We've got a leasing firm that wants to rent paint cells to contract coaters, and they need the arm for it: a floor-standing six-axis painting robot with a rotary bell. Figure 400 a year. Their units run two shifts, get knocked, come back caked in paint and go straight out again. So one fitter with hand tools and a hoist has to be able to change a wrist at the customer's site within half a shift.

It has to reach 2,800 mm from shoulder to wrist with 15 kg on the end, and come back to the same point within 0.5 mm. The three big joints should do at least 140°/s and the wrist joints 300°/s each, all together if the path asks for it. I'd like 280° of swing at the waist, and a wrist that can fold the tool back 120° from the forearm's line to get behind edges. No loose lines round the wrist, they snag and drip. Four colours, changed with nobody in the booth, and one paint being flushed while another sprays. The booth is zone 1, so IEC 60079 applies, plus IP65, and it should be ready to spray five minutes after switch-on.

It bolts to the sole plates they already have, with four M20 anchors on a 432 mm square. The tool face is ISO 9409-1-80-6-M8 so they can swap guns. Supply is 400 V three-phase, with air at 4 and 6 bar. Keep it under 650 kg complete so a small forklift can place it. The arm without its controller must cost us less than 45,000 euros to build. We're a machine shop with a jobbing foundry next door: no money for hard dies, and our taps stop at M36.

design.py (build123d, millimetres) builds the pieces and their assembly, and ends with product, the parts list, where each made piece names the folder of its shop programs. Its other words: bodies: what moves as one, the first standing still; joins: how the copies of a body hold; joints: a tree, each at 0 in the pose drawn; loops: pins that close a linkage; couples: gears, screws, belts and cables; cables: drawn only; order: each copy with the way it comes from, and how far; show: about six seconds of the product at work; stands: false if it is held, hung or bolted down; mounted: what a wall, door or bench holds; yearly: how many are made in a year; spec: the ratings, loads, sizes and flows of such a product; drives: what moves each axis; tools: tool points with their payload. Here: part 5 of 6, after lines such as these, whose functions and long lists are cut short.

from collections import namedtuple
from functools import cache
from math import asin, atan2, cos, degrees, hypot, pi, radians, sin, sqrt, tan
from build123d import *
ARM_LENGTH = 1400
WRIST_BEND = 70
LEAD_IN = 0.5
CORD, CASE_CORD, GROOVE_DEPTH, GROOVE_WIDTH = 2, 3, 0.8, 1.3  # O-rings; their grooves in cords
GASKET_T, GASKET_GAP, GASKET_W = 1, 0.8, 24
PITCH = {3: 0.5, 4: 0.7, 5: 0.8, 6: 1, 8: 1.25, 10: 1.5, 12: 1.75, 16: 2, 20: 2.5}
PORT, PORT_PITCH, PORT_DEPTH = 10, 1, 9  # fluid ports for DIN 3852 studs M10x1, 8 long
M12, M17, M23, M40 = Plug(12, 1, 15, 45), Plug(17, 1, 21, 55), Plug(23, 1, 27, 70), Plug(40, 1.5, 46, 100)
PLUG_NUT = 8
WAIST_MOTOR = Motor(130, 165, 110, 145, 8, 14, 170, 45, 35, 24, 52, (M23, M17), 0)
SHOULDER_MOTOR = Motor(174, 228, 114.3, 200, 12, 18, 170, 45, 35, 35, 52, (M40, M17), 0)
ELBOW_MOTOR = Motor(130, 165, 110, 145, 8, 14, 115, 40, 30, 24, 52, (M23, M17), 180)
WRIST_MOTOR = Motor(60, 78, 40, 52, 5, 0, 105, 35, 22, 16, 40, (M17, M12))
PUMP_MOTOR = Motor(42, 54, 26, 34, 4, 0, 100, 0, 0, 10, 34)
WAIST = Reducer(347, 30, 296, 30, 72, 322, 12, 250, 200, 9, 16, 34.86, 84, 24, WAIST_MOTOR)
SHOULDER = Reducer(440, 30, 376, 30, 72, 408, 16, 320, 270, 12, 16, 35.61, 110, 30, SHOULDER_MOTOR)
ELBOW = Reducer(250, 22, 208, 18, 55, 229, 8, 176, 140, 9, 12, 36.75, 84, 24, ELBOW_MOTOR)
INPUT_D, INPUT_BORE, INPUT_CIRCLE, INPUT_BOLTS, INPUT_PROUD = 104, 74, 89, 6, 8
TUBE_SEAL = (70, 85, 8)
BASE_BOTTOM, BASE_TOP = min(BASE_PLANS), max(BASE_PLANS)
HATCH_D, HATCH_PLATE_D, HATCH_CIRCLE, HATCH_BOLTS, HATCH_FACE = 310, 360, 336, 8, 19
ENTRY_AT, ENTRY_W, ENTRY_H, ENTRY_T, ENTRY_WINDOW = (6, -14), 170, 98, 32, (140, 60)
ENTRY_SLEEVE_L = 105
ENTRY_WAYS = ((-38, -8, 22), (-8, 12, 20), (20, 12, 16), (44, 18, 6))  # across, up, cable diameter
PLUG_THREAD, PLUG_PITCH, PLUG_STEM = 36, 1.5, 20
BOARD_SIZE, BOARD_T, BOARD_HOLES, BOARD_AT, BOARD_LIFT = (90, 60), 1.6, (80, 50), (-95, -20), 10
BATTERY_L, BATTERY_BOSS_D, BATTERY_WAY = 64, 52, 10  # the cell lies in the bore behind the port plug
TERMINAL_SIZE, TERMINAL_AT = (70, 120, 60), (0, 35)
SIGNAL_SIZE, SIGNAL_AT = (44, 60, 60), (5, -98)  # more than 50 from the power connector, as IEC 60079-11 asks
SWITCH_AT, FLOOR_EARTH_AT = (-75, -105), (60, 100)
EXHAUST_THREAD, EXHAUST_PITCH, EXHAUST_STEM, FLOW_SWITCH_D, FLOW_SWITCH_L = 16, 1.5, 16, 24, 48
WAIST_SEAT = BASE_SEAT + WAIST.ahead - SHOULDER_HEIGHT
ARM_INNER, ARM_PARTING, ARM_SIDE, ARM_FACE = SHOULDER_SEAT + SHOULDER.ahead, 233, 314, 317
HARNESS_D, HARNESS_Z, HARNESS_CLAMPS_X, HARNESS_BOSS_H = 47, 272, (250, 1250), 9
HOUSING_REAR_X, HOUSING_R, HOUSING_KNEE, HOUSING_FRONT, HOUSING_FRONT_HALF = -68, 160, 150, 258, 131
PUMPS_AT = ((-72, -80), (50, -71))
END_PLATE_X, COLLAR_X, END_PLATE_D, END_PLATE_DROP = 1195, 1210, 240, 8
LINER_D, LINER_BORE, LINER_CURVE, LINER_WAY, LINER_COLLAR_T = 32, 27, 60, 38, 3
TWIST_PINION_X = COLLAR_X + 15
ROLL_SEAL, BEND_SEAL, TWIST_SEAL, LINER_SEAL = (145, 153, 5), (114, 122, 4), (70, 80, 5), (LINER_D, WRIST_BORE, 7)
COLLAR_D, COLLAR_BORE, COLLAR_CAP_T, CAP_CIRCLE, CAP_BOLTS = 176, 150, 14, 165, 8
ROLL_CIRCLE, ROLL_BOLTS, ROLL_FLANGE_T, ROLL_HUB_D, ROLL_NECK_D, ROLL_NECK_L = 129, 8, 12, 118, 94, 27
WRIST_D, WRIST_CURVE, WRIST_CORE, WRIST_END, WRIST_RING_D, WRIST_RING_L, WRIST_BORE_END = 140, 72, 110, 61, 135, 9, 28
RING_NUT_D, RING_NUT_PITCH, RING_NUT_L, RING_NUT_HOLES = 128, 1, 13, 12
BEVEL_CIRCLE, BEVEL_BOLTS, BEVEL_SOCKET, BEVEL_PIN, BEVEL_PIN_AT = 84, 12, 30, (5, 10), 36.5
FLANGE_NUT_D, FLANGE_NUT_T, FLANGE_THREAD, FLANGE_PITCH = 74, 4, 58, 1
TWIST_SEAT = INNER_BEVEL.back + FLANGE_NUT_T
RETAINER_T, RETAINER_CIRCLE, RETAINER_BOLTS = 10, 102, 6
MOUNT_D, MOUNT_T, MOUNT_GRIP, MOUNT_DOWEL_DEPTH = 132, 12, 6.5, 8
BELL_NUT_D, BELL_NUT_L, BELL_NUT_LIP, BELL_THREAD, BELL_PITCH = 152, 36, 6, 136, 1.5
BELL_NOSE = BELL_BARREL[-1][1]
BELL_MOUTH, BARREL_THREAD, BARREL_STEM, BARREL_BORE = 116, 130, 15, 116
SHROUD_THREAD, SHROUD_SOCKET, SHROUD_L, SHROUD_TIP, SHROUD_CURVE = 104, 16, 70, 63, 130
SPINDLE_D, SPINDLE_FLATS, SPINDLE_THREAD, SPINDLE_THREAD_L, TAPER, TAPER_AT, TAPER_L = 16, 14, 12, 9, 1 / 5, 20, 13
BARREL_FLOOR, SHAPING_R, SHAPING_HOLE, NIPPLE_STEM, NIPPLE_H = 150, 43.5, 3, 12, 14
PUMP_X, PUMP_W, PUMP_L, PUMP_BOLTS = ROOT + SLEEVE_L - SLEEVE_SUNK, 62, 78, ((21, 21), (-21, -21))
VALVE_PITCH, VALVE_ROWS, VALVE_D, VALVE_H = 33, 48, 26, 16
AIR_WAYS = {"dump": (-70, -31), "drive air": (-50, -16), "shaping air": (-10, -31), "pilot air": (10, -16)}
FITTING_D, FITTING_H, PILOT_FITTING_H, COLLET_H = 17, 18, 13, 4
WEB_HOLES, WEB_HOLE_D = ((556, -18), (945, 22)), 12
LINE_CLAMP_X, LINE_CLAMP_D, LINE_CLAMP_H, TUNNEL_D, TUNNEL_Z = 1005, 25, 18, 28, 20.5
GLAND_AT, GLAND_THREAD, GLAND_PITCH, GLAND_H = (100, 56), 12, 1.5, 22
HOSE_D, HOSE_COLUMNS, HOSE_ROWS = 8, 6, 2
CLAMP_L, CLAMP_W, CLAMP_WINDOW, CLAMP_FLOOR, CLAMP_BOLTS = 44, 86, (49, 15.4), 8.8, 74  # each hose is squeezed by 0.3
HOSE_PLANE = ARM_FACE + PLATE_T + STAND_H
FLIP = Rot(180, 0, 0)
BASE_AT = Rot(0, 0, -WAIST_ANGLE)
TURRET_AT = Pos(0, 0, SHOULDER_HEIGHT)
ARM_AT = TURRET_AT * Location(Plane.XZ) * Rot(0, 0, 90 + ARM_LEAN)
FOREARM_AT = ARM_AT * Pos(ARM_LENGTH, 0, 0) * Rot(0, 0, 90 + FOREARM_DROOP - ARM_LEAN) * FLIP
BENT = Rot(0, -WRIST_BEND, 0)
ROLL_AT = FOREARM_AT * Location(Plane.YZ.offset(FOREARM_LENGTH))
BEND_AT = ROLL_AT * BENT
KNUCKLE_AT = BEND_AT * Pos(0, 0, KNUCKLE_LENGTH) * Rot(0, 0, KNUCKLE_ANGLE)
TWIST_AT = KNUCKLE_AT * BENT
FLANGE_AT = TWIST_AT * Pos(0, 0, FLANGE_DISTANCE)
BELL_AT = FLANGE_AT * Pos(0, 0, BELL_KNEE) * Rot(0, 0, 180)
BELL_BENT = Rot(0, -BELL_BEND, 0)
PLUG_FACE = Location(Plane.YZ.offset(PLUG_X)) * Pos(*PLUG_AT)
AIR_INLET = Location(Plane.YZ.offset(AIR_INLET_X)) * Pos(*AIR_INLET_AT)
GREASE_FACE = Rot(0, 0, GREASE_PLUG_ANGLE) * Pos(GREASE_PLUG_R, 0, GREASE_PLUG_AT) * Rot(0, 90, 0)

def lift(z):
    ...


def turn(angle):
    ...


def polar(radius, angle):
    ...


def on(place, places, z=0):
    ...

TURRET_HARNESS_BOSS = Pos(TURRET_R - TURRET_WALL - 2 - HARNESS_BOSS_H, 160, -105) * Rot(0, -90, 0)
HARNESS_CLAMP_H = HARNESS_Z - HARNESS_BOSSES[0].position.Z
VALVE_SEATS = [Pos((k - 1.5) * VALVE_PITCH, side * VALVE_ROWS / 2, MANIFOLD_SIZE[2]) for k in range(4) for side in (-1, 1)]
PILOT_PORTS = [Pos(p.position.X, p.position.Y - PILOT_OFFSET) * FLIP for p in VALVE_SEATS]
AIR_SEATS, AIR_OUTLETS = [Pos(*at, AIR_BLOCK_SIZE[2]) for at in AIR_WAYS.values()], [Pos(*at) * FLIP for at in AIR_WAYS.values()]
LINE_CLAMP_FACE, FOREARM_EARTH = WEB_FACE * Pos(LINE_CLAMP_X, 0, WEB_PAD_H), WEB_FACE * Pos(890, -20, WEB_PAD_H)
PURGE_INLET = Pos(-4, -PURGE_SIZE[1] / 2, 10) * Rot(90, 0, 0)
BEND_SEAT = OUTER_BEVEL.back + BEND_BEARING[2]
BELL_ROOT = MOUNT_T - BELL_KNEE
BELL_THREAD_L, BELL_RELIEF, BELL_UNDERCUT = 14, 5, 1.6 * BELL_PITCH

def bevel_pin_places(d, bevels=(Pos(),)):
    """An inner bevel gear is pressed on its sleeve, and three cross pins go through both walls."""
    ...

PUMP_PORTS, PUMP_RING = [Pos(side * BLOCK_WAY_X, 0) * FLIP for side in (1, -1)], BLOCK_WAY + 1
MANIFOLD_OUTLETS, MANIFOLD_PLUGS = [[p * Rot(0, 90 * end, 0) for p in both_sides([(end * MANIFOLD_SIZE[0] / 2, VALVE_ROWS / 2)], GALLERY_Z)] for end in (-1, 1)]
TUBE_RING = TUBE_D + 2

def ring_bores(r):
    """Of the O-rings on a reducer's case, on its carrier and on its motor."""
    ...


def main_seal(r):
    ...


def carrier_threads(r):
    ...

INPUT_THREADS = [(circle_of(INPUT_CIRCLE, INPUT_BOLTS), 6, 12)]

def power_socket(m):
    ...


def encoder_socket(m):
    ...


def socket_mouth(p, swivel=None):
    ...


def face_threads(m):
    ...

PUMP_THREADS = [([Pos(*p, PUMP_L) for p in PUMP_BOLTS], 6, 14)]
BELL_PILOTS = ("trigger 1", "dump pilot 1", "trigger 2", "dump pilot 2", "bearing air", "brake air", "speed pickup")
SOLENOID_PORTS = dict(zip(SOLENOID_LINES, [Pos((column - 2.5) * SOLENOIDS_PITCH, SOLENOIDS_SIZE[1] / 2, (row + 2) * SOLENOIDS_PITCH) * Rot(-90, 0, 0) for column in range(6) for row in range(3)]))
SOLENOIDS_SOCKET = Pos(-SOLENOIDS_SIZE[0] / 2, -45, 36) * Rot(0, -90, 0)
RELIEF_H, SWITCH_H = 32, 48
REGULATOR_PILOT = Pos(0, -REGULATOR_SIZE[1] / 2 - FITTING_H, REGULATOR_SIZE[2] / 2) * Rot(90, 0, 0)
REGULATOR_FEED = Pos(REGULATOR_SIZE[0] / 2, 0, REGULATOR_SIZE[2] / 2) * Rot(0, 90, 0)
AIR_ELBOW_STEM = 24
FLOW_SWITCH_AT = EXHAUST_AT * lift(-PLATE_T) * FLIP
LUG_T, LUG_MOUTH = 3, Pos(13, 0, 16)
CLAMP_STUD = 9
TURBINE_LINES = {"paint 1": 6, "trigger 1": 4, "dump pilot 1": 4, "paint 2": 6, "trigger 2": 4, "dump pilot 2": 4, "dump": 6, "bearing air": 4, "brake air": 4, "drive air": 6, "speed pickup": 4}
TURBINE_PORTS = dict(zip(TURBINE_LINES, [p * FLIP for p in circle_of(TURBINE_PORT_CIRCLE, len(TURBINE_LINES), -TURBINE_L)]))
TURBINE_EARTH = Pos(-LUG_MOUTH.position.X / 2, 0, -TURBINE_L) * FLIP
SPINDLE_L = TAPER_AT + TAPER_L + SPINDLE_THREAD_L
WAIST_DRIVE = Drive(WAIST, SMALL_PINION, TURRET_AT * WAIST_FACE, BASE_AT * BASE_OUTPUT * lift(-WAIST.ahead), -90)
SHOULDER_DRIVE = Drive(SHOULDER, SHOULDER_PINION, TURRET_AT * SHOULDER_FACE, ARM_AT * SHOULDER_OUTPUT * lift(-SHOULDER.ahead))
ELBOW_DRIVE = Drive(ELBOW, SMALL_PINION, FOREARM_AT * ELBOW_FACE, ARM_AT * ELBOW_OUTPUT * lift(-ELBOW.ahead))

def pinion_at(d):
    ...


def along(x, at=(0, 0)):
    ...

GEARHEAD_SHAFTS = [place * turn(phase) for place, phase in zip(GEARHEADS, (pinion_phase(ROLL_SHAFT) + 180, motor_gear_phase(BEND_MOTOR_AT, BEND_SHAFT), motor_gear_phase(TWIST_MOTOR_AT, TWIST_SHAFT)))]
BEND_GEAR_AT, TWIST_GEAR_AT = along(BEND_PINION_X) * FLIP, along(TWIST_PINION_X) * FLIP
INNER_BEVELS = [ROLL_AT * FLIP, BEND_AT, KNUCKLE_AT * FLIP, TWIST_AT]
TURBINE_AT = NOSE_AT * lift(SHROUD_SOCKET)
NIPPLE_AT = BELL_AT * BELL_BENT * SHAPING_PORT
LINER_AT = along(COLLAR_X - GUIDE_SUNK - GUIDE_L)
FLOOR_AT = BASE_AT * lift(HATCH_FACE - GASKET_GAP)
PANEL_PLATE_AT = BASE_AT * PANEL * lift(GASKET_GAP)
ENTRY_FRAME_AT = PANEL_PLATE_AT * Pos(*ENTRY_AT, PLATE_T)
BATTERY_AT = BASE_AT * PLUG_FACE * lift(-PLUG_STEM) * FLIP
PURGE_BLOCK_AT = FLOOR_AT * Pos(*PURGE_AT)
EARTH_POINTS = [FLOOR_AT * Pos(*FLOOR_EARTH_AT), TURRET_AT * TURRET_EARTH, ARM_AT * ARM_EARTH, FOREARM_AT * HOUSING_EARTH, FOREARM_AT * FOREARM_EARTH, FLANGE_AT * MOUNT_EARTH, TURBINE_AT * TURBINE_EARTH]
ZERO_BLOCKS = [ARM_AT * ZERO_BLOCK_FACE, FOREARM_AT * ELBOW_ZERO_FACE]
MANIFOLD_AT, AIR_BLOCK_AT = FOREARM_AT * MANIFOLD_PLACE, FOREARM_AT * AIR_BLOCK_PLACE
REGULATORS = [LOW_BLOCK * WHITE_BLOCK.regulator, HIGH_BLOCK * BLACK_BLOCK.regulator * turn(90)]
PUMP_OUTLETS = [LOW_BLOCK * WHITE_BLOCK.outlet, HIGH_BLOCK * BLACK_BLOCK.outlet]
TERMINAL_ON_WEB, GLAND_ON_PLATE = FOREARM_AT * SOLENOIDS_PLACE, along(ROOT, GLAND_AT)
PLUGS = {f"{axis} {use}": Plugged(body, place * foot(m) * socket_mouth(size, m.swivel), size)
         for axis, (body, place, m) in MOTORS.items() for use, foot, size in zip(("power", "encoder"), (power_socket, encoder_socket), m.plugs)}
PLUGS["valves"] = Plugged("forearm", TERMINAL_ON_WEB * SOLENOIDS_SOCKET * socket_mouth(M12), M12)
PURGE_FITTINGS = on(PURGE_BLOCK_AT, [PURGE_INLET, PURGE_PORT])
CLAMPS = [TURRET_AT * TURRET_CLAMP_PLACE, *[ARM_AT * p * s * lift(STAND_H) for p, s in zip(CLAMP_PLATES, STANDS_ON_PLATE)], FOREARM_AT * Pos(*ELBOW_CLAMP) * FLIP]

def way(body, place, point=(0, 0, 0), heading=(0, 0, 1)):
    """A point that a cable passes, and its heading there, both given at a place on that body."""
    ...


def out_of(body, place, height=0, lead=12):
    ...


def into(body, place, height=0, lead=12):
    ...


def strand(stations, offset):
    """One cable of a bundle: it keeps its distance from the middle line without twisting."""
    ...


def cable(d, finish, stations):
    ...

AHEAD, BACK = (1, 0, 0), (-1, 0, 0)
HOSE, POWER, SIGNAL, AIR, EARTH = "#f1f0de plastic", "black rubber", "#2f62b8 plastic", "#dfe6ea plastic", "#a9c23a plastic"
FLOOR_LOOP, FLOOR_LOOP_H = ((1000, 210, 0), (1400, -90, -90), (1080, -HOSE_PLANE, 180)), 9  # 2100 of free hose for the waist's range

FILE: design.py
SHOULDER_LOOP, ELBOW_LOOP = ((-25, -56, 150), 16, 0, 20), (((1265, -23, 144), 6, 31, 30), ((1442, 120, 92), 50, -44, 45))  # the hoses bow away from the arm, with slack for each joint's whole range


def supply_hose(column, row, end, height):
    """From the booth floor through the four clamps to its fitting on the forearm."""
    seat = Pos(0, (column - (HOSE_COLUMNS - 1) / 2) * (HOSE_D + 0.1), (row - 0.5) * CLAMP_WINDOW[1] / HOSE_ROWS)
    half = 1 if column >= HOSE_COLUMNS / 2 else -1
    upright = Location(Plane.XZ.offset(HOSE_PLANE))
    beside_arm = ARM_AT * lift(HOSE_PLANE)
    x, y, _ = (FOREARM_AT.inverse() * end).position

    def passing(body, place, at, angle, outward=0, twist=0):
        return way(body, place * Pos(*at) * turn(angle) * Rot(0, -outward, 0) * Rot(twist, 0, 0) * seat, heading=AHEAD)

    def clamped(body, clamp):
        return [way(body, clamp * seat, (side * CLAMP_L * 0.6, 0, 0), AHEAD) for side in (-1, 1)]

    return cable(HOSE_D, HOSE, [
        *[passing("base", lift(FLOOR_LOOP_H), at, angle, twist=180) for *at, angle in FLOOR_LOOP],
        passing("base", upright, (600, 312), 143), passing("turret", upright, (400 - 8 * half, 440 - 10 * half), 145), *clamped("turret", CLAMPS[0]),
        passing("lower arm", beside_arm, *SHOULDER_LOOP), *clamped("lower arm", CLAMPS[1]), passing("lower arm", beside_arm, (720, 52), 0), *clamped("lower arm", CLAMPS[2]),
        *[passing("lower arm", beside_arm, *point) for point in ELBOW_LOOP], *clamped("forearm", CLAMPS[3]),
        way("forearm", FOREARM_AT * Pos(495, 166, -320) * FLIP * turn(14) * Rot(0, 12, 0) * Rot(35, 0, 0) * seat, heading=AHEAD),
        way("forearm", FOREARM_AT, (0.7 * x + 195, 0.7 * y + 62, -245), (0.7 * (x - 520), -110, 150)), *into("forearm", end, height, 25)])


HOSE_ENDS = [(p, VALVE_H + FITTING_H) for p in on(MANIFOLD_AT, VALVE_SEATS)] + [(p, FITTING_H) for p in on(AIR_BLOCK_AT, AIR_SEATS)]


def round_the_bend(body, place):
    centre = place * Pos(-LINER_CURVE, 0, -LINER_CURVE * tan(radians(WRIST_BEND / 2)))
    return [way(body, centre * Rot(0, -WRIST_BEND * k / 2, 0), (LINER_CURVE, 0, 0)) for k in range(3)]


THROUGH_WRIST = [way("forearm", LINER_AT, (0, 0, LINER_SEAL[2] + LINER_COLLAR_T)), way("forearm", along(TWIST_PINION_X)), *round_the_bend("wrist", ROLL_AT), *round_the_bend("knuckle", KNUCKLE_AT), way("tool", FLANGE_AT, (0, 0, MOUNT_T + 3))]

LINER = cable(LINER_D, HOSE, THROUGH_WRIST)


def in_forearm(*stations):
    return [way("forearm", FOREARM_AT, point, heading) for point, heading in stations]


ALONG_WEB = in_forearm(*[((x, 0, z), AHEAD) for x, z in (*[(LINE_CLAMP_X + dx, LINE_CLAMP_FACE.position.Z + LINE_CLAMP_H) for dx in (-12, 8)], (1052, TUNNEL_Z), (1072, TUNNEL_Z), (1148, 0))])
LINER_SEATS = {**{line: polar(5.2, 72 * k) for k, line in enumerate(("shaping air", "drive air", "dump", "paint 2", "paint 1"))}, **{line: polar(10.3, 45 * k - 90) for k, line in enumerate((*BELL_PILOTS, "earth"))}}


def to_bell(line, start, end=None):
    """Along the far side of the web, through the tunnel and the liner, to its port on the turbine."""
    offset = (FOREARM_AT * Pos(0, *LINER_SEATS[line])).position - FOREARM_AT.position
    stations = strand([*ALONG_WEB, *THROUGH_WRIST, way("tool", BELL_AT * BELL_BENT, (0, 0, 30))], offset)
    if line == "earth":
        return cable(4, EARTH, start + stations[:-1] + end)
    return cable(TURBINE_LINES.get(line, 6), SIGNAL if line == "speed pickup" else HOSE, start + stations + (end or into("tool", TURBINE_AT * TURBINE_PORTS[line], COLLET_H, 4)))

def from_terminal(line):
    return out_of("forearm", TERMINAL_ON_WEB * SOLENOID_PORTS[line], COLLET_H, 4)


def from_air_block(line, *stations):
    return out_of("forearm", AIR_BLOCK_AT * Pos(*AIR_WAYS[line]) * FLIP, FITTING_H, 20) + in_forearm(*stations)


# Two paint circuits. Each goes from four valves (two colours, thinner, air) through its regulator and its pump to a trigger valve in the bell.
# At a colour change the dump valve beside the trigger opens, and old paint and thinner go back through the dump line and the twelfth hose.
# The valve terminal gives pilot air to every valve and both regulators, brakes the turbine, and passes its bearing air unswitched.
PROCESS_HOSES = [
    cable(6, HOSE, [*out_of("forearm", MANIFOLD_AT * MANIFOLD_OUTLETS[0], FITTING_H, 1), *in_forearm(((497, 5, -54), (-0.4, -1, -0.7))), *into("forearm", REGULATORS[0] * REGULATOR_FEED, COLLET_H, 1)]),
    cable(6, HOSE, [*out_of("forearm", MANIFOLD_AT * MANIFOLD_OUTLETS[1], FITTING_H, 1), *in_forearm(((476, 88, -12), (-1, 0.7, -0.2))), *into("forearm", REGULATORS[1] * REGULATOR_FEED, COLLET_H, 8)]),
    to_bell("paint 1", [*out_of("forearm", PUMP_OUTLETS[0], FITTING_H, 3), *in_forearm(((470, -25, -178), (1, 0.8, -0.3)), ((560, 14, -185), (1, 0.3, 0)), ((700, 50, -176), (1, 0.3, 0.3)), ((742, 100, -110), (0.1, 0.7, 1)),
                                                                                    ((746, 120, -30), (0.1, 0, 1)), ((800, 60, 44), (1, -0.8, 0)), ((930, 2, 26), AHEAD))]),
    to_bell("paint 2", [*out_of("forearm", PUMP_OUTLETS[1], FITTING_H, 1), *in_forearm(((472, -31, -63), (1, -0.9, 0.6)), ((533, -29, -33), (1, 0.7, 0.6)), (WEB_HOLES[0], (0.2, 0, 1)), ((586, -24, 26), (1, -0.2, 0)))]),
    *[to_bell(line, from_air_block(line, ((x, y, 50), (1, -0.6, 0)))) for line, x, y in (("dump", 810, 70), ("drive air", 830, 50))],
    to_bell("shaping air", from_air_block("shaping air", ((866, 66, 50), (1, -0.8, 0))), into("tool", NIPPLE_AT, NIPPLE_H, 34)),
    *[to_bell(line, from_terminal(line)) for line in BELL_PILOTS],
    cable(6, HOSE, [*from_air_block("pilot air", ((800, 50, 62), (-1, -0.5, 0))), *into("forearm", TERMINAL_ON_WEB * SOLENOID_PORTS["pilot air"], COLLET_H)]),
    *[cable(4, HOSE, [*from_terminal(f"colour {k + 1}"), way("forearm", place, (-22, -6, 66), (1, 0.3, 0)), *into("forearm", place, PILOT_FITTING_H, 30)]) for k, place in enumerate(on(MANIFOLD_AT, PILOT_PORTS))],
    cable(4, HOSE, [*from_terminal("regulator 1"), *in_forearm(((922, 22, 24), AHEAD), (WEB_HOLES[1], (0, 0, -1)), ((916, -5, -40), (-1, -1, -0.4)), ((850, -43, -55), (-1, -0.3, -0.1)), ((684, -65, -75), (-1, -0.1, -0.3)), ((545, -82, -142), BACK)),
                    *into("forearm", REGULATORS[0] * REGULATOR_PILOT, lead=2)]),
    cable(4, HOSE, [*from_terminal("regulator 2"), *in_forearm(((532, 52, 30), (0, 1, 0)), ((500, 80, 14), (-1, 0, -0.3)), ((392, 94, -46), (0, 0.2, -1))), *into("forearm", REGULATORS[1] * REGULATOR_PILOT, lead=2)]),
]

HARNESS_TOP = HATCH_FACE - GASKET_GAP + TERMINAL_SIZE[2]
THROUGH_WAIST = [way("base", lift(HARNESS_TOP)), way("base", lift(BASE_TOP - 60)), way("turret", TURRET_AT * lift(WAIST_SEAT + 105))]
TO_SHOULDER = [*THROUGH_WAIST, way("turret", TURRET_AT, (10, 110, -275), (0.35, 0.8, 0.5))]
TO_ELBOW = [
    *TO_SHOULDER, way("turret", TURRET_AT, (110, 170, -190), (0.8, 0, 1)), way("turret", TURRET_AT * TURRET_HARNESS_BOSS, (0, 0, HARNESS_CLAMP_H), AHEAD),
    way("turret", TURRET_AT, (100, 150, -15), (-0.8, -0.35, 0.5)), way("turret", TURRET_AT, (10, 70, 8), (-0.3, -1, -0.1)),
    way("turret", TURRET_AT, (0, -30, 0), (0, -1, 0)), way("lower arm", ARM_AT, (0, 0, ARM_INNER + 5)), way("lower arm", ARM_AT, (65, 0, 277), AHEAD), way("lower arm", ARM_AT, (HARNESS_CLAMPS_X[0] - 20, 0, HARNESS_Z), AHEAD),
    way("lower arm", ARM_AT, (HARNESS_CLAMPS_X[1] + 20, 0, HARNESS_Z), AHEAD), way("lower arm", ARM_AT, (ARM_LENGTH - 65, 0, 277), AHEAD), way("lower arm", ARM_AT, (ARM_LENGTH, 0, ARM_INNER + 5), (0, 0, -1)),
    way("forearm", FOREARM_AT, (0, 0, -84)), way("forearm", FOREARM_AT, (-8, 52, -32), (0, 1, 0))]
PURGE_D = 8


def in_bundle(seat):
    """Seats 0 to 11 lie round the bundle, 12 to 14 in its middle, higher ones outside it."""
    return polar(19, 30 * seat) if seat < 12 else polar(7.5, 120 * seat) if seat < 15 else polar(26.5, 30 * seat + 15)


SIGNAL_TOP = FLOOR_AT * Pos(*SIGNAL_AT, SIGNAL_SIZE[2])


def lead(d, finish, trunk, seat, *tail):
    """Power leads start at the harness connector, intrinsically safe ones at the signal connector."""
    stations = strand(trunk, in_bundle(seat))
    start = out_of("base", SIGNAL_TOP * Pos(Vector(in_bundle(seat)) * 0.7)) if finish == SIGNAL else stations[:1]
    return cable(d, finish, start + stations[1:] + [point for part in tail for point in part])


def to_plug(use):
    body, place, size = PLUGS[use]
    return into(body, place, size.length - PLUG_NUT, 2)


def in_turret(*stations):
    return [way("turret", TURRET_AT, point, heading) for point, heading in stations]


EARTHED = list(zip(("base", "turret", "lower arm", "forearm", "forearm", "tool", "tool"), [p * LUG_MOUTH for p in EARTH_POINTS]))


def bonding_wire(k, seat, first, last, *tail):
    """From one link's earth lug along the harness to the next link's."""
    return cable(4, EARTH, [*out_of(*EARTHED[k], lead=4), *strand(TO_ELBOW, in_bundle(seat))[first:last], *tail, *into(*EARTHED[k + 1], lead=4)])


def over_motors(d, finish, seat, use):
    """A lead that ends in a half circle under the top of the elbow housing, and goes down into a wrist motor's plug."""
    start, end = [(FOREARM_AT.inverse() * Pos(at)).position for _, at, _ in (strand(TO_ELBOW, in_bundle(seat))[-1], to_plug(use)[0])]
    up, down = [Vector(p.X, max(start.Y, end.Y) + 4, p.Z) for p in (start, end)]
    crown = (up + down) / 2 + (0, (down - up).length / 2, 0)
    return lead(d, finish, TO_ELBOW, seat, in_forearm((up, (0, 1, 0)), (crown, down - up), (down, (0, -1, 0))), to_plug(use))


def to_pump_motor(at, shift=0):
    side = 1 if at[0] > 0 else -1
    return in_forearm(((-4, side * 44, shift - 44), (0.3, side, 0)), ((65, at[0] + side * 6, shift - 47), AHEAD)) + into("forearm", along(HOUSING_FRONT - PUMP_MOTOR.stator, at) * Pos(0, shift) * FLIP)


def pump_encoder_lead(at, seat, angle):
    """Outside the bundle through the waist, then at that angle in its middle, and beside the power lead to the motor."""
    return lead(6, SIGNAL, TO_SHOULDER, seat, strand(TO_ELBOW, polar(10, angle))[4:-1], to_pump_motor(at, -8))


def to_entry(x, y):
    hole = ENTRY_FRAME_AT * Pos(x, y, ENTRY_T)
    return [way("base", hole, (0, -18 - y / 2, ENTRY_SLEEVE_L), (0, 0.35, -1)), way("base", hole, (0, 0, 2), (0, 0, -1))]


def site_cable(x, y, d, finish):
    """From the booth floor through the entry frame to its connector or the earth lug."""
    sockets = {EARTH: EARTHED[0][1], POWER: FLOOR_AT * Pos(TERMINAL_AT[0] + TERMINAL_SIZE[0] / 2, TERMINAL_AT[1] + x + 10, 42) * Rot(0, 90, 0)}
    end = sockets.get(finish, SIGNAL_TOP * Pos(SIGNAL_SIZE[1] / 2, 0, -14) * Rot(0, 90, 0))
    return cable(d, finish, [way("base", BASE_AT, (820, 20 + 0.7 * x, d / 2 + 1), BACK), *to_entry(x, y), way("base", ENTRY_FRAME_AT, (x, y, -30), (0, 0, -1)), *into("base", end)])


PURGE_PIPE = cable(PURGE_D, AIR, [*out_of("base", PURGE_FITTINGS[1], FITTING_H), *strand(TO_ELBOW, in_bundle(11))[1:], *in_forearm(((50, 100, -60), AHEAD), ((215, 95, -80), AHEAD))])


BOARD_PLUGS = ((-36, 0), (36, 0))
BOARD_IN, BOARD_OUT = [FLOOR_AT * Pos(*BOARD_AT) * Pos(*at, BOARD_LIFT + BOARD_T) for at in BOARD_PLUGS]
SIGNAL_INPUTS = [SIGNAL_TOP * Pos(-SIGNAL_SIZE[1] / 2, y, -12) * Rot(0, -90, 0) for y in (12, -12)]

# Supply, all from the controller outside the booth, through the entry frame. To the harness connector:
#   motor power   eight servo amplifiers, 400 V; peak 28 A waist, 55 A shoulder, 21 A elbow, 8 A each wrist axis, 2 A each pump: the 20 cable
#   brakes        24 V, 4 A in all, one brake output an axis: the 16 cable, then in each motor's power lead
# Intrinsically safe, in the blue 22 cable to the signal connector, and on in screened blue leads of their own:
#   encoders      5 V, 1 A, from the six axis motors and both pump motors to the amplifiers' feedback inputs
#   backup        3.6 V, 0.3 mA, from the cell behind the port plug through the backup board to the six axes' encoders
#   valves        12 V, 0.2 A and the bus, from the paint controller to the valve terminal, which also counts the turbine's speed pickup
#   purge         the contacts of the flow switch and the pressure switch, to the purge unit
# Earth: the green and yellow wire goes to a lug in the base and from lug to lug across waist, shoulder and elbow. Housing, motor plate and forearm are bolted on bare faces.
# From the forearm's lug the wire runs through the wrist to the bell mount and the turbine, on which the shroud is clamped: the bell is earthed, not electrostatic.
# Purge air enters at the far end of the elbow housing and leaves at the base, so it crosses every housing. The purge time counts only while the flow switch is made.
# The controller holds the breaker, the amplifiers' current limits and the brakes' fuse.
# The pendant's stop button, the booth doors and the purge unit open the controller's two motor contactors.
CABLES = [
    *[site_cable(*entry, finish) for entry, finish in zip(ENTRY_WAYS, ("#17233a plastic", POWER, POWER, EARTH))],
    cable(ENTRY_WAYS[0][2] + 3, SIGNAL, to_entry(*ENTRY_WAYS[0][:2])),  # the shrunk sleeve on the intrinsically safe cable
    lead(12, POWER, THROUGH_WAIST, 12, in_turret(((20, 100, -305), (0.2, 1, 0.2)), ((80, 200, -240), (0.7, 0.2, 0.7))), to_plug("waist power")),
    lead(6, SIGNAL, THROUGH_WAIST, 3, in_turret(((8, 110, -292), (0.2, 1, 0.3)), ((84, 178, -190), (0.6, 0.1, 0.8))), to_plug("waist encoder")),
    lead(12, POWER, THROUGH_WAIST, 13, in_turret(((-46, 22, -310), (-1, 0.4, 0.2)), ((-93, 100, -321), (0.2, 1, 0.1))), to_plug("shoulder power")),
    lead(6, SIGNAL, THROUGH_WAIST, 5, in_turret(((-25, 100, -330), (0, 1, -0.1)), ((-50, 186, -300), (-0.6, 0.2, 0.8))), to_plug("shoulder encoder")),
    lead(10, POWER, TO_ELBOW, 14, in_forearm(((14, 94, -6), (0.55, 0.1, 0.8)), ((14, 89, 38), (-0.5, -0.2, 0.8))), to_plug("elbow power")),
    lead(6, SIGNAL, TO_ELBOW, 2, in_forearm(((-14, 112, 20), (0.3, 0, 1)), ((6, 84, 78), (-0.2, -0.7, 0.6))), to_plug("elbow encoder")),
    *[over_motors(7, POWER, seat, f"{axis} power") for axis, seat in (("roll", 8), ("bend", 1), ("twist", 4))],
    *[over_motors(6, SIGNAL, seat, f"{axis} encoder") for axis, seat in (("roll", 6), ("bend", 7), ("twist", 0))],
    lead(6, SIGNAL, TO_SHOULDER, 20, strand(TO_ELBOW, in_bundle(12))[4:], in_forearm(((60, 126, -10), (1, 0, 0.4))), into("forearm", GLAND_ON_PLATE * FLIP, -GLAND_H, 75), in_forearm(((365, 120, 48), AHEAD)), to_plug("valves")),
    *[lead(6, POWER, TO_ELBOW[:-1], seat, to_pump_motor(at)) for at, seat in zip(PUMPS_AT, (9, 10))],
    *map(pump_encoder_lead, PUMPS_AT, (16, 17), (100, 140)),
    bonding_wire(0, 15, 1, 4, *strand(TO_ELBOW, in_bundle(3))[4:7]),
    bonding_wire(1, 3, 8, 10, way("lower arm", ARM_AT, (70, 45, 295), (1, 0.55, 0))), bonding_wire(2, 5, 11, 16, way("forearm", FOREARM_AT, (-12, 45, -30), (0, 1, 0))),
    to_bell("earth", [*out_of(*EARTHED[4], lead=2), *in_forearm(((921, -20, 45), AHEAD))], [way("tool", FLANGE_AT, (-18, 0, 52), BACK), *into(*EARTHED[5], lead=2)]),
    cable(4, EARTH, [*out_of(*EARTHED[5]), *into(*EARTHED[6])]),
    PURGE_PIPE,
    cable(PURGE_D, AIR, [*out_of("base", BASE_AT * AIR_INLET * FLIP, AIR_ELBOW_STEM), way("base", FLOOR_AT, (112, -136, 42), (-1, 0, -0.8)), *into("base", PURGE_BLOCK_AT * PURGE_INLET, FITTING_H, 3)]),
    cable(4, SIGNAL, [*out_of("base", BATTERY_AT, BATTERY_L, 30), way("base", FLOOR_AT, (20, -160, 110), BACK), way("base", FLOOR_AT, (-110, -80, 150), (-0.5, 1, 0)), *into("base", BOARD_IN)]),  # long enough to draw the cell out
    cable(4, SIGNAL, [*out_of("base", BOARD_OUT), way("base", FLOOR_AT, (-56, -56, 48), (0, -1, 0)), *into("base", SIGNAL_INPUTS[0], lead=4)]),
    cable(4, SIGNAL, [*out_of("base", FLOOR_AT * Pos(*SWITCH_AT), SWITCH_H, 2), way("base", FLOOR_AT, (-60, -107, 65), (1, -0.1, 0)), *into("base", SIGNAL_INPUTS[1], lead=1)]),
    cable(4, SIGNAL, [*out_of("base", PANEL_PLATE_AT * FLOW_SWITCH_AT * Pos(0, -9), FLOW_SWITCH_L), way("base", FLOOR_AT, (70, -66, 105), (-1, -0.8, 0)), *into("base", SIGNAL_TOP * Pos(24, 0))]),
    *[supply_hose(HOSE_COLUMNS - 1 - k // HOSE_ROWS, k % HOSE_ROWS, *end) for k, end in enumerate(HOSE_ENDS)],
    *PROCESS_HOSES,
    LINER,
]


# ======== Pieces
SILVER, GREY = "#c9c8bd paint", "#7d817c paint"
# The foundry delivers all A356 castings solution treated and aged to T6.
CAST, ALUMINIUM, SHEET, STAINLESS, GEAR_STEEL, SHAFT_STEEL, ACETAL = "aluminium A356", "aluminium 6061-T6", "aluminium 5052-H32", "stainless steel 304", "case-hardening steel 16MnCr5", "alloy steel 42CrMo4", "acetal (POM)"


def made(material, finish, *names, **more):
    return {name: {"folder": name.lower().replace(" ", "_"), "material": material, "finish": finish, **more} for name in names}


def standard(what, *names, **more):
    return {name: {"bought": what, **more} for name in names}


def unit(what, material, finish, **grams):
    """A bought unit; the keywords are its pieces with their masses."""
    return {name.replace("_", " "): {"bought": what, "material": material, "finish": finish, "grams": mass} for name, mass in grams.items()}


def thread(place, d, depth, pitch=None, male=False):
    return {"male": male, "d": d, "pitch": pitch or PITCH[d], "from": list(place.position), "to": list((place * lift(-depth)).position)}


def threads(groups):
    return [thread(place, size, depth) for places, size, depth in groups for place in places]


def bearing(what, name, grams):
    return unit(what, "bearing steel 100Cr6", "steel", **{f"{name} inner": grams * 0.45, f"{name} outer": grams * 0.55})


def reducer(what, name, *grams):
    return unit(f"hollow cycloidal reducer {what}", SHAFT_STEEL, "blackened steel", **{f"{name} reducer {part}": g for part, g in zip(("case", "carrier", "input"), grams)})


def servo(what, name, *grams):
    parts = ("stator", "rotor", "brake", "encoder", "gearhead", "gearhead shaft")
    return unit(f"AC servo motor 400 V {what}, with shaft seal, 24 V spring brake and absolute encoder", "mild steel S235", "black paint", **{f"{name} {part}": g for part, g in zip(parts, grams)})


def seal(size, name, grams):
    return unit("rotary lip seal FKM {} x {} x {}".format(*size), "rubber FKM", "#5a2f24 rubber", **{name: grams})


def static_seal(name, bore, cord=CORD, compound="FKM"):
    return unit(f"O-ring {compound} {bore:.0f} x {cord}", "rubber FKM", "#5a2f24 rubber", **{name: round(0.0045 * (bore + cord) * cord**2, 1)})


# Threads go in with locking sealant, which also closes those that pass a wall, but the bell's nut and barrel go on dry, for their path to earth; the dowelled faces of motor plate and collar get flange sealant; not drawn
PIECES = {
    **made("cast iron", GREY, "Base"),
    **made(CAST, "#a3a39b paint", "Turret"),
    **made(CAST, SILVER, "Lower arm", "Elbow housing", "Housing lid", "Forearm", "Wrist collar", "Wrist body"),
    **made(CAST, "aluminium", "Knuckle"),
    **made(SHEET, "#d4d4ca paint", "Shoulder cover", "Elbow cover"),
    **made(SHEET, "#a3a39b paint", "Turret cover"),
    **made("mild steel S235", "#85857c paint", "Floor plate", "Connector plate"),
    **made("rubber FKM", "black rubber", "Floor gasket", "Connector gasket", "Turret gasket", "Shoulder gasket", "Elbow gasket", "Lid gasket"),
    **made(GEAR_STEEL, "steel", "Small pinion", "Shoulder pinion", "Small centre gear", "Shoulder centre gear", "Motor gear", "Bend shaft gear", "Twist shaft gear", "Roll pinion", "Bend pinion", "Twist pinion",
           "Roll gear", "Bend gear", "Twist gear", "Outer bevel gear", "Inner bevel gear"),
    **made(SHAFT_STEEL, "steel", "Roll shaft", "Bend shaft", "Twist shaft", "Bend sleeve", "Twist sleeve", "Idler sleeve", "Shaft coupling", "Flange nut"),
    **made("stainless steel 420", "stainless steel", "Roll track", "Bend track", "Twist track"),
    **made("steel C45", "zinc steel", "Port plug", "Stop dog", "Long cable tube", "Short cable tube"),
    **made(ALUMINIUM, "aluminium", "Motor plate", "Motor spacer", "Purge manifold", "Hose guide", "Twist retainer", "Bell mount", "Bell cup", "Splash plate", "Nozzle ring", "Pump coupling", "Clamp saddle"),
    **made(ALUMINIUM, "dark grey anodised aluminium", "Air manifold"),
    **made(ALUMINIUM, "black anodised aluminium", "Colour manifold"),
    **made(ALUMINIUM, SILVER, "Collar cap"),
    **made(ALUMINIUM, "polished aluminium", "Air shroud"),
    **made("stainless steel 303", "stainless steel", "Ring nut", "Tool flange", "Gallery stopper"),
    **made(STAINLESS, "stainless steel", "Clamp cap", "Clamp plate", "Clamp stand", "Turret bracket", "Elbow bracket"),
    **made(ACETAL, "#c9c39a plastic", "Pump sleeve", "Zero block"),
    **made(ACETAL, "black plastic", "Bell nut", "Bell barrel"),  # static-dissipative grade, earthed through the bell elbow's bare threads
    **made(ALUMINIUM, "white paint", "White pump block", folder="pump_block"),
    **made(ALUMINIUM, "black paint", "Black pump block"),
    **made(CAST, "black paint", "Bell elbow"),
    **made("FR4", "green plastic", "Backup board"),
    **made("steel C45", "steel", "Bearing spacer"),

    **reducer("size 200C, 34.86:1, 1960 N m", "Waist", 22000, 32000, 1600),
    **reducer("size 320C, 35.61:1, 3136 N m", "Shoulder", 31000, 46900, 1600),
    **reducer("size 100C, 36.75:1, 980 N m", "Elbow", 7500, 10800, 1200),
    **servo("3.8 kW 14 N m, to 4000 rpm, 130 flange", "Waist", 9200, 3800, 2100, 400),
    **servo("5 kW 28 N m, to 4000 rpm, 174 flange", "Shoulder", 16000, 7000, 4500, 500),
    **servo("2.3 kW 9 N m, to 4000 rpm, 130 flange", "Elbow", 6000, 2500, 1900, 400),
    **servo("600 W 1.9 N m, to 6000 rpm, on a planetary gearbox 20:1 with 3 arc minutes of play", "Wrist", 1100, 450, 550, 100, 900, 200),
    **unit("servo motor 400 V 150 W with planetary gearbox 20:1 and encoder", "mild steel S235", "black paint", Pump_motor=850, Pump_motor_shaft=55),
    **unit("paint gear pump 3 cm3 a turn", STAINLESS, "#6d6a5c paint", Paint_pump=1500, Paint_pump_shaft=72),
    **unit("air turbine motor 60000 rpm on air bearings, with air brake, speed pickup, and two feed tubes with piloted trigger and dump valves", STAINLESS, "steel", Turbine=700, Turbine_spindle=115),
    **bearing("ball bearing 6908 40 x 62 x 12", "Shaft bearing", 110),
    **bearing("thin-section ball bearing 6811 55 x 72 x 9", "Sleeve bearing", 83),
    **bearing("thin-section ball bearing 6816 80 x 100 x 10", "Rear bearing", 150),
    **bearing("thin-section ball bearing 6817 85 x 110 x 13", "Front bearing", 270),
    **bearing("crossed roller bearing RA14008 140 x 156 x 8", "Roll bearing", 220),
    **bearing("crossed roller bearing RA11008 110 x 126 x 8", "Bend bearing", 170),
    **bearing("crossed roller bearing CRBS608 60 x 76 x 8", "Idler bearing", 90),
    **bearing("crossed roller bearing RB6013 60 x 90 x 13", "Twist bearing", 300),
    **seal(main_seal(WAIST), "Waist seal", 150), **seal(main_seal(SHOULDER), "Shoulder seal", 190), **seal(main_seal(ELBOW), "Elbow seal", 100),
    **seal(TUBE_SEAL, "Tube seal", 25), **seal(ROLL_SEAL, "Roll seal", 15), **seal(BEND_SEAL, "Bend seal", 10), **seal(TWIST_SEAL, "Twist seal", 10), **seal(LINER_SEAL, "Liner seal", 9),
    **{piece: entry for name, r in (("Waist", WAIST), ("Shoulder", SHOULDER), ("Elbow", ELBOW)) for part, bore, cord in zip(("case", "carrier", "motor"), ring_bores(r), (CASE_CORD, CORD, CORD))
       for piece, entry in static_seal(f"{name} {part} O-ring", bore, cord).items()},
    **static_seal("Tube O-ring", TUBE_RING), **static_seal("Pump O-ring", PUMP_RING, compound="FFKM"),
    **{name: entry for p, grams in ((M12, 20), (M17, 55), (M23, 110), (M40, 420)) for name, entry in unit(f"keyed round plug M{p.thread}", "brass C360", "steel", **{f"M{p.thread} plug": grams}).items()},
    **unit("earth ring terminal M6 for two 4 mm2 wires, with toothed washer", "brass C360", "steel", Earth_lug=9),
    **unit("rubber-lined two-part cable clamp 47 with M6 stud", "mild steel S235", "zinc steel", Harness_clamp=70),
    **unit("flanged bronze bush 20 x 22 x 17", "phosphor bronze", "bronze", Small_bush=18),
    **unit("flanged bronze bush 30 x 32 x 17", "phosphor bronze", "bronze", Large_bush=26),
    **unit("thrust washer 80 x 92 x 1.9", "phosphor bronze", "bronze", Thrust_washer=26),
    **unit("support washer DIN 988 55 x 62 x 2", "spring steel", "steel", Support_washer=10),
    **unit("shim ring 85 x 95 x 0.5", "spring steel", "steel", Bend_shim=5.5),
    **unit("shim ring 55 x 62 x 0.5", "spring steel", "steel", Twist_shim=2.5),
    **unit("shim ring 80 x 90 x 0.5", "spring steel", "steel", Flange_shim=5.2),
    **unit("coiled spring pin ISO 8748 5 x 10", "spring steel", "steel", Bevel_pin=1.2),
    **unit("convoluted PTFE conduit 32 x 27 with plain cuffs, one of them flanged", "PTFE", "white plastic", Liner_cuff=10),
    **unit("parallel key DIN 6885 A 8x7x32", "steel C45", "steel", Small_pinion_key=13),
    **unit("parallel key DIN 6885 A 10x8x32", "steel C45", "steel", Shoulder_pinion_key=19),
    **unit("parallel key DIN 6885 A 5x5x28", "steel C45", "steel", Gearhead_key=5.3),
    **unit("parallel key DIN 6885 A 6x6x25", "steel C45", "steel", Roll_shaft_key=6.7),
    **unit("parallel key DIN 6885 low A 6x4x20", "steel C45", "steel", Tube_key=3.5),
    **unit("parallel key DIN 6885 A 3x3x14", "steel C45", "steel", Pump_key=1),
    **unit("lithium D cell 3.6 V 17 Ah in a foam sleeve, with a 100 ohm resistor, lead and plug", "ABS", "black plastic", Encoder_battery=100),
    **unit("blue signal connector for intrinsically safe circuits, in a surface housing", "PA6", "#2f62b8 plastic", Signal_connector=150),
    **unit("modular heavy-duty connector 500 V 70 A in a surface housing", "PA6", "grey plastic", Harness_connector=650),
    **unit("cable transit 140 x 60: frame, sealing modules and wedge", "aluminium A380", "#85857c paint", Entry_frame=650),
    **unit("cable transit 140 x 60: frame, sealing modules and wedge", "rubber EPDM", "#2f5f9a rubber", Entry_grommet=290),
    **unit("bulkhead air union M16", "brass C360", "brass", Air_inlet=85),
    **unit("bulkhead air union M16", "PA6", "#ded9c6 plastic", Air_elbow=20),
    **unit("rubber buffer 36 x 44 x 24 with M8 stud", "rubber NR", "black rubber", Waist_buffer=60),
    **unit("hexagon spacer M3 x 10, male and female", "brass C360", "brass", Board_post=2),
    **unit("differential pressure switch 50 Pa M10x1", "PA6", "black plastic", Pressure_switch=45),
    **unit("air flow switch 150 l/min M16x1.5", "PA6", "black plastic", Flow_switch=30),
    **unit("purge exhaust valve 500 Pa M16x1.5", "brass C360", "steel", Exhaust_valve=55),
    **unit("push-in hose fitting M10x1", "PP", "white plastic", Hose_fitting=8, Purge_fitting=8),
    **unit("push-in hose fitting M6, stud 12 long", "brass C360", "steel", Air_nipple=8),
    **unit("push-in hose fitting M5 for 4", "brass C360", "steel", Pilot_fitting=5),
    **unit("rubber-lined two-part hose clamp 25 with M6 stud", "mild steel S235", "zinc steel", Line_clamp=40),
    **unit("valve terminal Ex ia, sixteen 3/2 solenoid valves and a counter input on one bus lead", "PA6", "#2f62b8 plastic", Valve_terminal=700),
    **unit("colour change valve M10x1, shut by its spring and opened by pilot air at its foot, with hose fitting", ACETAL, "#d9d8d2 plastic", Colour_valve=35),
    **unit("paint bypass relief valve M10x1, from the ring groove in its foot to its stem", ACETAL, "#e0c818 plastic", Relief_valve=35),
    **unit("paint pressure regulator M10x1, opened wide by pilot air for flushing", ACETAL, "white plastic", Paint_regulator=160),
    **unit("black paint pressure regulator M10x1, opened wide by pilot air for flushing", ACETAL, "black plastic", Black_paint_regulator=160),
    **unit("flanged air pressure relief valve with face seal", ALUMINIUM, "steel", Air_relief_valve=120),
    **unit("screw plug DIN 908 M10x1", STAINLESS, "stainless steel", Gallery_plug=8),

    **standard("ISO4762 M20x32", "Anchor screw"), **standard("ISO7089 M20", "Anchor washer"),
    **standard("ISO4762 M16x45", "Waist output screw"), **standard("ISO4762 M16x50", "Shoulder output screw"),
    **standard("ISO7089 M16", "Shoulder output washer"), **standard("ISO7089 M12", "Elbow output washer"),
    **standard("ISO4762 M12x50", "Waist case screw", "Shoulder case screw", "Elbow output screw"),
    **standard("ISO4762 M12x45", "Elbow case screw"), **standard("ISO4762 M12x35", "Shoulder motor screw"),
    **standard("ISO4762 M10x35", "Dog screw"), **standard("ISO4762 M10x50", "Forearm screw"),
    **standard("ISO4762 M8x30", "Waist motor screw", "Elbow motor screw"), **standard("ISO4762 M8x20", "Elbow bracket screw"), **standard("ISO4762 M8x16", "Bracket screw", "Mount screw"),
    **standard("ISO4762 M8x12", "Rail screw"), **standard("GLAND M12", "Cable gland"),
    **standard("ISO4762 M6x90", "Pump screw"), **standard("ISO4762 M6x70", "Block screw"), **standard("ISO4762 M6x40", "Entry screw", "Manifold screw", "Clamp screw"),
    **standard("ISO4762 M6x20", "Centre gear screw", "Lid screw", "Collar screw", "Tab screw"), **standard("ISO4762 M6x16", "Connector plate screw", "Arm cover screw", "Motor plate screw"),
    **standard("ISO4762 M6x12", "Stand screw"), **standard("ISO4762 M6x10", "Earth screw"), **standard("ISO7040 M6", "Tab nut", "Clamp nut"), **standard("ISO7089 M6", "Washer"),
    **standard("ISO7380 M6x16", "Floor screw", "Turret cover screw", "Clamp plate screw"),
    **standard("ISO4762 M5x80", "Spacer screw"), **standard("ISO4762 M5x35", "Purge screw"), **standard("ISO4762 M5x20", "Roll gear screw"),
    **standard("ISO4762 M5x16", "Gearhead screw", "Air valve screw"), **standard("ISO4762 M5x12", "Tube screw", "Terminal screw", "Zero block screw"), **standard("ISO4762 M5x10", "Equipment screw"),
    **standard("ISO4762 M4x20", "Collar cap screw"), **standard("ISO4762 M4x16", "Bevel screw", "Pump motor screw"), **standard("ISO4762 M4x12", "Retainer screw", "Clamp cap screw"), **standard("ISO4762 M3x6", "Board screw"),
    **standard("ISO4026 M8x10", "Reducer plug", "Tooling plug"), **standard("ISO4026 M8x8", "Grease plug"), **standard("ISO4026 M6x8", "Pinion set screw"), **standard("ISO4026 M5x8", "Hub set screw", "Coupling set screw"),
    **standard("ISO4026 M5x6", "Tube set screw", "Pump set screw"),
    **standard("ISO2338 16x30", "Dog dowel"), **standard("ISO2338 3x8", "Zero block dowel"), **standard("ISO2338 8x28", "Forearm dowel"), **standard("ISO2338 6x16", "Collar dowel"), **standard("ISO2338 8x14", "Flange dowel"), **standard("ISO2338 4x12", "Bell dowel"),
}

PORT_PARTS = ("Pressure switch", "Hose fitting", "Purge fitting", "Colour valve", "Relief valve", "Paint regulator", "Black paint regulator", "Gallery plug")
JOINT_SIZES = {"Waist": WAIST_DRIVE, "Shoulder": SHOULDER_DRIVE, "Elbow": ELBOW_DRIVE}
THREADS = {
    **{name: [thread(Pos(), PORT, PORT_DEPTH - 1, PORT_PITCH, male=True)] for name in PORT_PARTS},
    **{f"{name} reducer carrier": threads(carrier_threads(d.size)) for name, d in JOINT_SIZES.items()},
    **{f"{name} reducer input": threads(INPUT_THREADS) for name in JOINT_SIZES},
    "Wrist gearhead": threads(face_threads(WRIST_MOTOR)), "Pump motor": threads(face_threads(PUMP_MOTOR)), "Paint pump": threads(PUMP_THREADS),
    "Exhaust valve": [thread(Pos(), EXHAUST_THREAD, EXHAUST_STEM, EXHAUST_PITCH, male=True)], "Flow switch": [thread(FLIP, EXHAUST_THREAD, 11, EXHAUST_PITCH)],
    **{name: [thread(Pos(), 6, CLAMP_STUD, male=True)] for name in ("Harness clamp", "Line clamp")},
    "Air nipple": [thread(Pos(), 6, NIPPLE_STEM, male=True)], "Pilot fitting": [thread(Pos(), 5, 4, male=True)], "Turbine": [thread(TURBINE_EARTH, 6, 9)],
    "Gallery stopper": [thread(lift(-2), PORT, PORT_DEPTH - 2, PORT_PITCH, male=True)],
    **{f"M{p.thread} plug": [thread(Pos(), p.thread, PLUG_NUT, p.pitch)] for p in (M12, M17, M23, M40)},
    **{f"{name} {part}": [thread(foot(m) * socket_mouth(p, m.swivel), p.thread, PLUG_NUT, p.pitch, male=True)]
       for name, m in (("Waist", WAIST_MOTOR), ("Shoulder", SHOULDER_MOTOR), ("Elbow", ELBOW_MOTOR), ("Wrist", WRIST_MOTOR)) for part, foot, p in zip(("brake", "encoder"), (power_socket, encoder_socket), m.plugs)},
    "Valve terminal": [thread(SOLENOIDS_SOCKET * socket_mouth(M12), M12.thread, PLUG_NUT, M12.pitch, male=True)],
    "Waist buffer": [thread(Pos(), 8, 13, male=True)],
    "Air inlet": [thread(Pos(), 16, AIR_ELBOW_STEM, male=True)],
    "Board post": [thread(Pos(), 3, 6, male=True), thread(lift(BOARD_LIFT), 3, 7)],
    "Turbine spindle": [thread(lift(SPINDLE_L), SPINDLE_THREAD, SPINDLE_THREAD_L, 1, male=True)],
    "Bell cup": [thread(lift(TAPER_L) * FLIP, SPINDLE_THREAD, SPINDLE_THREAD_L, 1)],
    "Port plug": [thread(lift(-4), PLUG_THREAD, PLUG_STEM - 4, PLUG_PITCH, male=True)],
    "Base": [thread(PLUG_FACE, PLUG_THREAD, PLUG_STEM + 4, PLUG_PITCH)],
    "Wrist body": [thread(BENT * lift(WRIST_END), RING_NUT_D, WRIST_END - BEND_SEAT - 1, RING_NUT_PITCH)],
    "Tool flange": [thread(lift(TWIST_SEAT), FLANGE_THREAD, FLANGE_NUT_T, FLANGE_PITCH, male=True)], "Flange nut": [thread(lift(FLANGE_NUT_T), FLANGE_THREAD, FLANGE_NUT_T, FLANGE_PITCH)],
    "Bell nut": [thread(lift(BELL_NUT_L - BELL_NUT_LIP), BELL_THREAD, BELL_NUT_L - BELL_NUT_LIP - MOUNT_T + 1, BELL_PITCH)],
    "Air shroud": [thread(lift(SHROUD_SOCKET), SHROUD_THREAD, SHROUD_SOCKET - LEAD_IN, BELL_PITCH)],
    "Bell elbow": [thread(lift(BELL_ROOT + BELL_THREAD_L), BELL_THREAD, BELL_THREAD_L, BELL_PITCH, male=True), thread(BELL_BENT * lift(-BELL_ROOT), BARREL_THREAD, BARREL_STEM, BELL_PITCH)],
    "Bell barrel": [thread(lift(-BELL_ROOT - 4), BARREL_THREAD, BARREL_STEM - 4, BELL_PITCH, male=True), thread(lift(BELL_NOSE + SHROUD_SOCKET), SHROUD_THREAD, SHROUD_SOCKET - BELL_RELIEF, BELL_PITCH, male=True)],
}


# ======== Order of assembly; each step also says which body its copies belong to
BODIES = {"base": []}


def copies(name, count, first=1):
    return [f"{name}-{k}" for k in range(first, first + count)]


def toward(place, x=0, y=0, z=0):
    return [round(v, 12) for v in (place * Pos(x, y, z)).position - place.position]


def put(body, names, place=None, travel=0, **more):
    """The copies come in along the z axis of that place, from travel away. A tuple of bodies gives each copy its own."""
    names = [names] if isinstance(names, str) else names
    for name, owner in zip(names, body if isinstance(body, tuple) else [body] * len(names)):
        if owner:
            BODIES.setdefault(owner, []).append(name)
    return {"put": names, **({"from": toward(place, z=travel / abs(travel)), "travel": abs(travel)} if travel else {}), **more}


def bench(name, steps, place=None, travel=0, **more):
    """A group that is built aside and then put in."""
    return [{"group": name, "steps": steps}, put(None, f"@{name}", place, travel, **more)]


def rings(name, inner, outer, place=None, travel=0, copy=1):
    return put((inner, outer), [f"{name} inner-{copy}", f"{name} outer-{copy}"], place, travel)


SIDEWAYS, KEYWISE = Rot(-90, 0, 0), Rot(0, 90, 0)


def keyed_on(body, place, gear, keys, screw, travel):
    """A second key lies opposite the first."""
    return [*[put(body, key, place * KEYWISE, way) for key, way in zip(keys, (8, -8))], put(body, gear, place, travel), *([put(body, screw, place * SIDEWAYS, 12)] if screw else [])]


def motor_parts(name, body, rotor, copy=1):
    return (body, rotor, body, body), [f"{name} {part}-{copy}" for part in ("stator", "rotor", "brake", "encoder")]

def main_drive_steps(name, k, case, output, gear, tube, pinion, key, motor_way, screw_way=None):
    """Seal, reducer and motor of one main axis go into the casting that carries the reducer's case."""
    d, low = JOINT_SIZES[name], name.lower()
    return [
        put(case, f"Tube seal-{k + 1}", d.case, 160),
        *bench(f"{low} reducer", [
            put((case, output, f"{low} input"), [f"{name} reducer {part}-1" for part in ("case", "carrier", "input")]),
            put(case, f"{name} seal-1", d.case, 30), put(case, f"{name} case O-ring-1", d.case, -30),
            put(output, [f"{name} carrier O-ring-1", f"Tube O-ring-{k + 1}"], d.case, 20),
            put(f"{low} input", gear, d.case, -30),
            put(f"{low} input", copies("Centre gear screw", INPUT_BOLTS, INPUT_BOLTS * k + 1), d.case, -35),
            put(output, tube, d.case, 170),
            put(output, copies("Tube screw", 4, 4 * k + 1), d.case, 30)], d.case, 170),
        put(case, copies(f"{name} case screw", d.size.case_bolts), d.case, 100),
        *bench(f"{low} motor", [put(*motor_parts(name, case, f"{low} rotor")), put(case, f"{name} motor O-ring-1", d.case, 60),
                                *keyed_on(f"{low} rotor", pinion_at(d), pinion, [key], f"Pinion set screw-{k + 1}", -50)], path=motor_way),
        put(case, copies(f"{name} motor screw", 4), path=screw_way or motor_way), put(case, copies("Reducer plug", 2, 2 * k + 1), d.case, -20),
    ]


def wrist_motor(k, axis, shaft):
    bodies, names = motor_parts("Wrist", "forearm", f"{axis} rotor", k)
    return [put((*bodies, "forearm", shaft), [*names, f"Wrist gearhead-{k}", f"Wrist gearhead shaft-{k}"]), put(shaft, f"Gearhead key-{k}", GEARHEAD_SHAFTS[k - 1] * KEYWISE, 8)]


def bevel_on(body, k):
    place = INNER_BEVELS[k]
    return [put(body, f"Inner bevel gear-{k + 1}", place, -25), *[put(body, f"Bevel pin-{3 * k + n + 1}", p, 12) for n, p in enumerate(bevel_pin_places(0, [place]))]]


def earth_steps(k):
    return [put(EARTHED[k][0], f"Earth {part}-{k + 1}", EARTH_POINTS[k], 20) for part in ("lug", "screw")]


def plug_step(use):
    p = PLUGS[use]
    return put(p.body, f"M{p.size.thread} plug-{[name for name in PLUGS if PLUGS[name].size == p.size].index(use) + 1}", p.place, PLUG_NUT + 4)


def zero_block_steps(k, body):
    place = ZERO_BLOCKS[k - 1]
    return [put(body, copies("Zero block dowel", 2, 2 * k - 1), place, 10), put(body, f"Zero block-{k}", place, 15), put(body, f"Zero block screw-{k}", place, 30)]


def clamp_steps(k, body):
    return [put(body, f"Clamp saddle-{k}", CLAMPS[k - 1], 30), put(body, f"Clamp cap-{k}", CLAMPS[k - 1], 20), put(body, copies("Clamp cap screw", 4, 4 * k - 3), CLAMPS[k - 1], 20),
            put(body, copies("Clamp screw", 2, 2 * k - 1), CLAMPS[k - 1], 50), put(body, copies("Clamp nut", 2, 2 * k - 1), CLAMPS[k - 1], -12)]


def pump_steps(k, block, regulator):
    body, place = f"pump {k}", along(PUMP_X, PUMPS_AT[k - 1])
    return [
        put("forearm", f"Pump sleeve-{k}", place, 70),
        *bench(body, [put(("forearm", body), [f"Paint pump-{k}", f"Paint pump shaft-{k}"]), put(body, f"Pump key-{k + 2}", place * KEYWISE, 8),
                      put("forearm", copies("Pump O-ring", 2, 2 * k - 1), place, 10), put("forearm", block, place, 20), put("forearm", copies("Washer", 2, 2 * k - 1), place, 20), put("forearm", copies("Pump screw", 2, 2 * k - 1), place, 110),
                      put("forearm", regulator, REGULATORS[k - 1], 15), put("forearm", f"Hose fitting-{k + 10}", PUMP_OUTLETS[k - 1], 15)], place, 30),
        put("forearm", copies("Washer", 2, 2 * k + 3), FOREARM_AT, -20), put("forearm", copies("Block screw", 2, 2 * k - 1), FOREARM_AT, -85),
    ]


FLANGE_STEPS = [
    put("tool", "Tool flange-1"), put("tool", "Liner seal-2", TWIST_AT, 20), put("tool", "Twist track-1", TWIST_AT, -45),
    *bench("twist retainer", [put("knuckle", "Twist retainer-1"), put("knuckle", "Twist seal-1", TWIST_AT, 15)], TWIST_AT, -45),
    rings("Twist bearing", "tool", "knuckle", TWIST_AT, -35), put("tool", "Flange nut-1", TWIST_AT, -25), *bevel_on("tool", 3),
]
IDLER_STEPS = [
    put("idler", "Idler sleeve-1"), *bevel_on("idler", 2),
    rings("Idler bearing", "idler", "knuckle", BEND_AT, -30), *bevel_on("idler", 1),
]
KNUCKLE_STEPS = [
    put("knuckle", "Knuckle-1"), put("knuckle", "Bend track-1", BEND_AT, -20),
    *bench("ring nut", [put("wrist", "Ring nut-1"), put("wrist", "Bend seal-1", BEND_AT, 20)], BEND_AT, -30),
    rings("Bend bearing", "knuckle", "wrist", BEND_AT, -15),
    *bench("idler", IDLER_STEPS, BEND_AT, -55),
    put("knuckle", "Outer bevel gear-2", BEND_AT, -40), put("knuckle", copies("Bevel screw", BEVEL_BOLTS, BEVEL_BOLTS + 1), BEND_AT, -30),
    put("knuckle", "Flange shim-1", TWIST_AT, 25), *bench("tool flange", FLANGE_STEPS, TWIST_AT, 50), put("knuckle", copies("Retainer screw", RETAINER_BOLTS), TWIST_AT, 40),
]
ROLL_GEAR_STEPS = [
    put("bend sleeve", "Bend sleeve-1"), put("bend sleeve", "Bend shim-1", ROLL_AT, -100),
    rings("Front bearing", "bend sleeve", "wrist", ROLL_AT, -100), put("wrist", "Bearing spacer-1", ROLL_AT, -100), rings("Rear bearing", "bend sleeve", "wrist", ROLL_AT, -75),
    put("wrist", "Roll gear-1", ROLL_AT, -100), put("bend sleeve", "Thrust washer-1", ROLL_AT, -30),
    *keyed_on("bend gear", BEND_GEAR_AT, "Bend gear-1", copies("Tube key", 2, 6), "Tube set screw-4", 30),
    *bench("twist sleeve", [put("twist sleeve", "Twist sleeve-1"), rings("Sleeve bearing", "twist sleeve", "bend sleeve", ROLL_AT, 30, 2), put("twist sleeve", "Twist shim-1", ROLL_AT, 20), *bevel_on("twist sleeve", 0)], ROLL_AT, 160),
    put("bend sleeve", "Outer bevel gear-1", ROLL_AT, 40), put("bend sleeve", copies("Bevel screw", BEVEL_BOLTS), ROLL_AT, 30),
    rings("Sleeve bearing", "twist sleeve", "bend sleeve", ROLL_AT, -40), put("twist sleeve", "Support washer-1", ROLL_AT, -30),
    *keyed_on("twist gear", TWIST_GEAR_AT, "Twist gear-1", ["Tube key-8"], "Tube set screw-5", 30),
]
WRIST_STEPS = [
    put("forearm", "Wrist collar-1"), put("forearm", "Grease plug-1", along(COLLAR_X) * GREASE_FACE, 20),
    rings("Roll bearing", "wrist", "forearm", ROLL_AT, 15),
    put("forearm", "Collar cap-1", ROLL_AT, 15), put("forearm", "Roll seal-1", ROLL_AT, 15), put("forearm", copies("Collar cap screw", CAP_BOLTS), ROLL_AT, 30),
    *bench("wrist body", [put("wrist", "Wrist body-1"), put("wrist", "Roll track-1", ROLL_AT, -25)], ROLL_AT, 30),
    *bench("roll gear", ROLL_GEAR_STEPS, ROLL_AT, -190), put("wrist", copies("Roll gear screw", ROLL_BOLTS), ROLL_AT, -125),
    *bench("knuckle", KNUCKLE_STEPS, BEND_AT, 55),
]
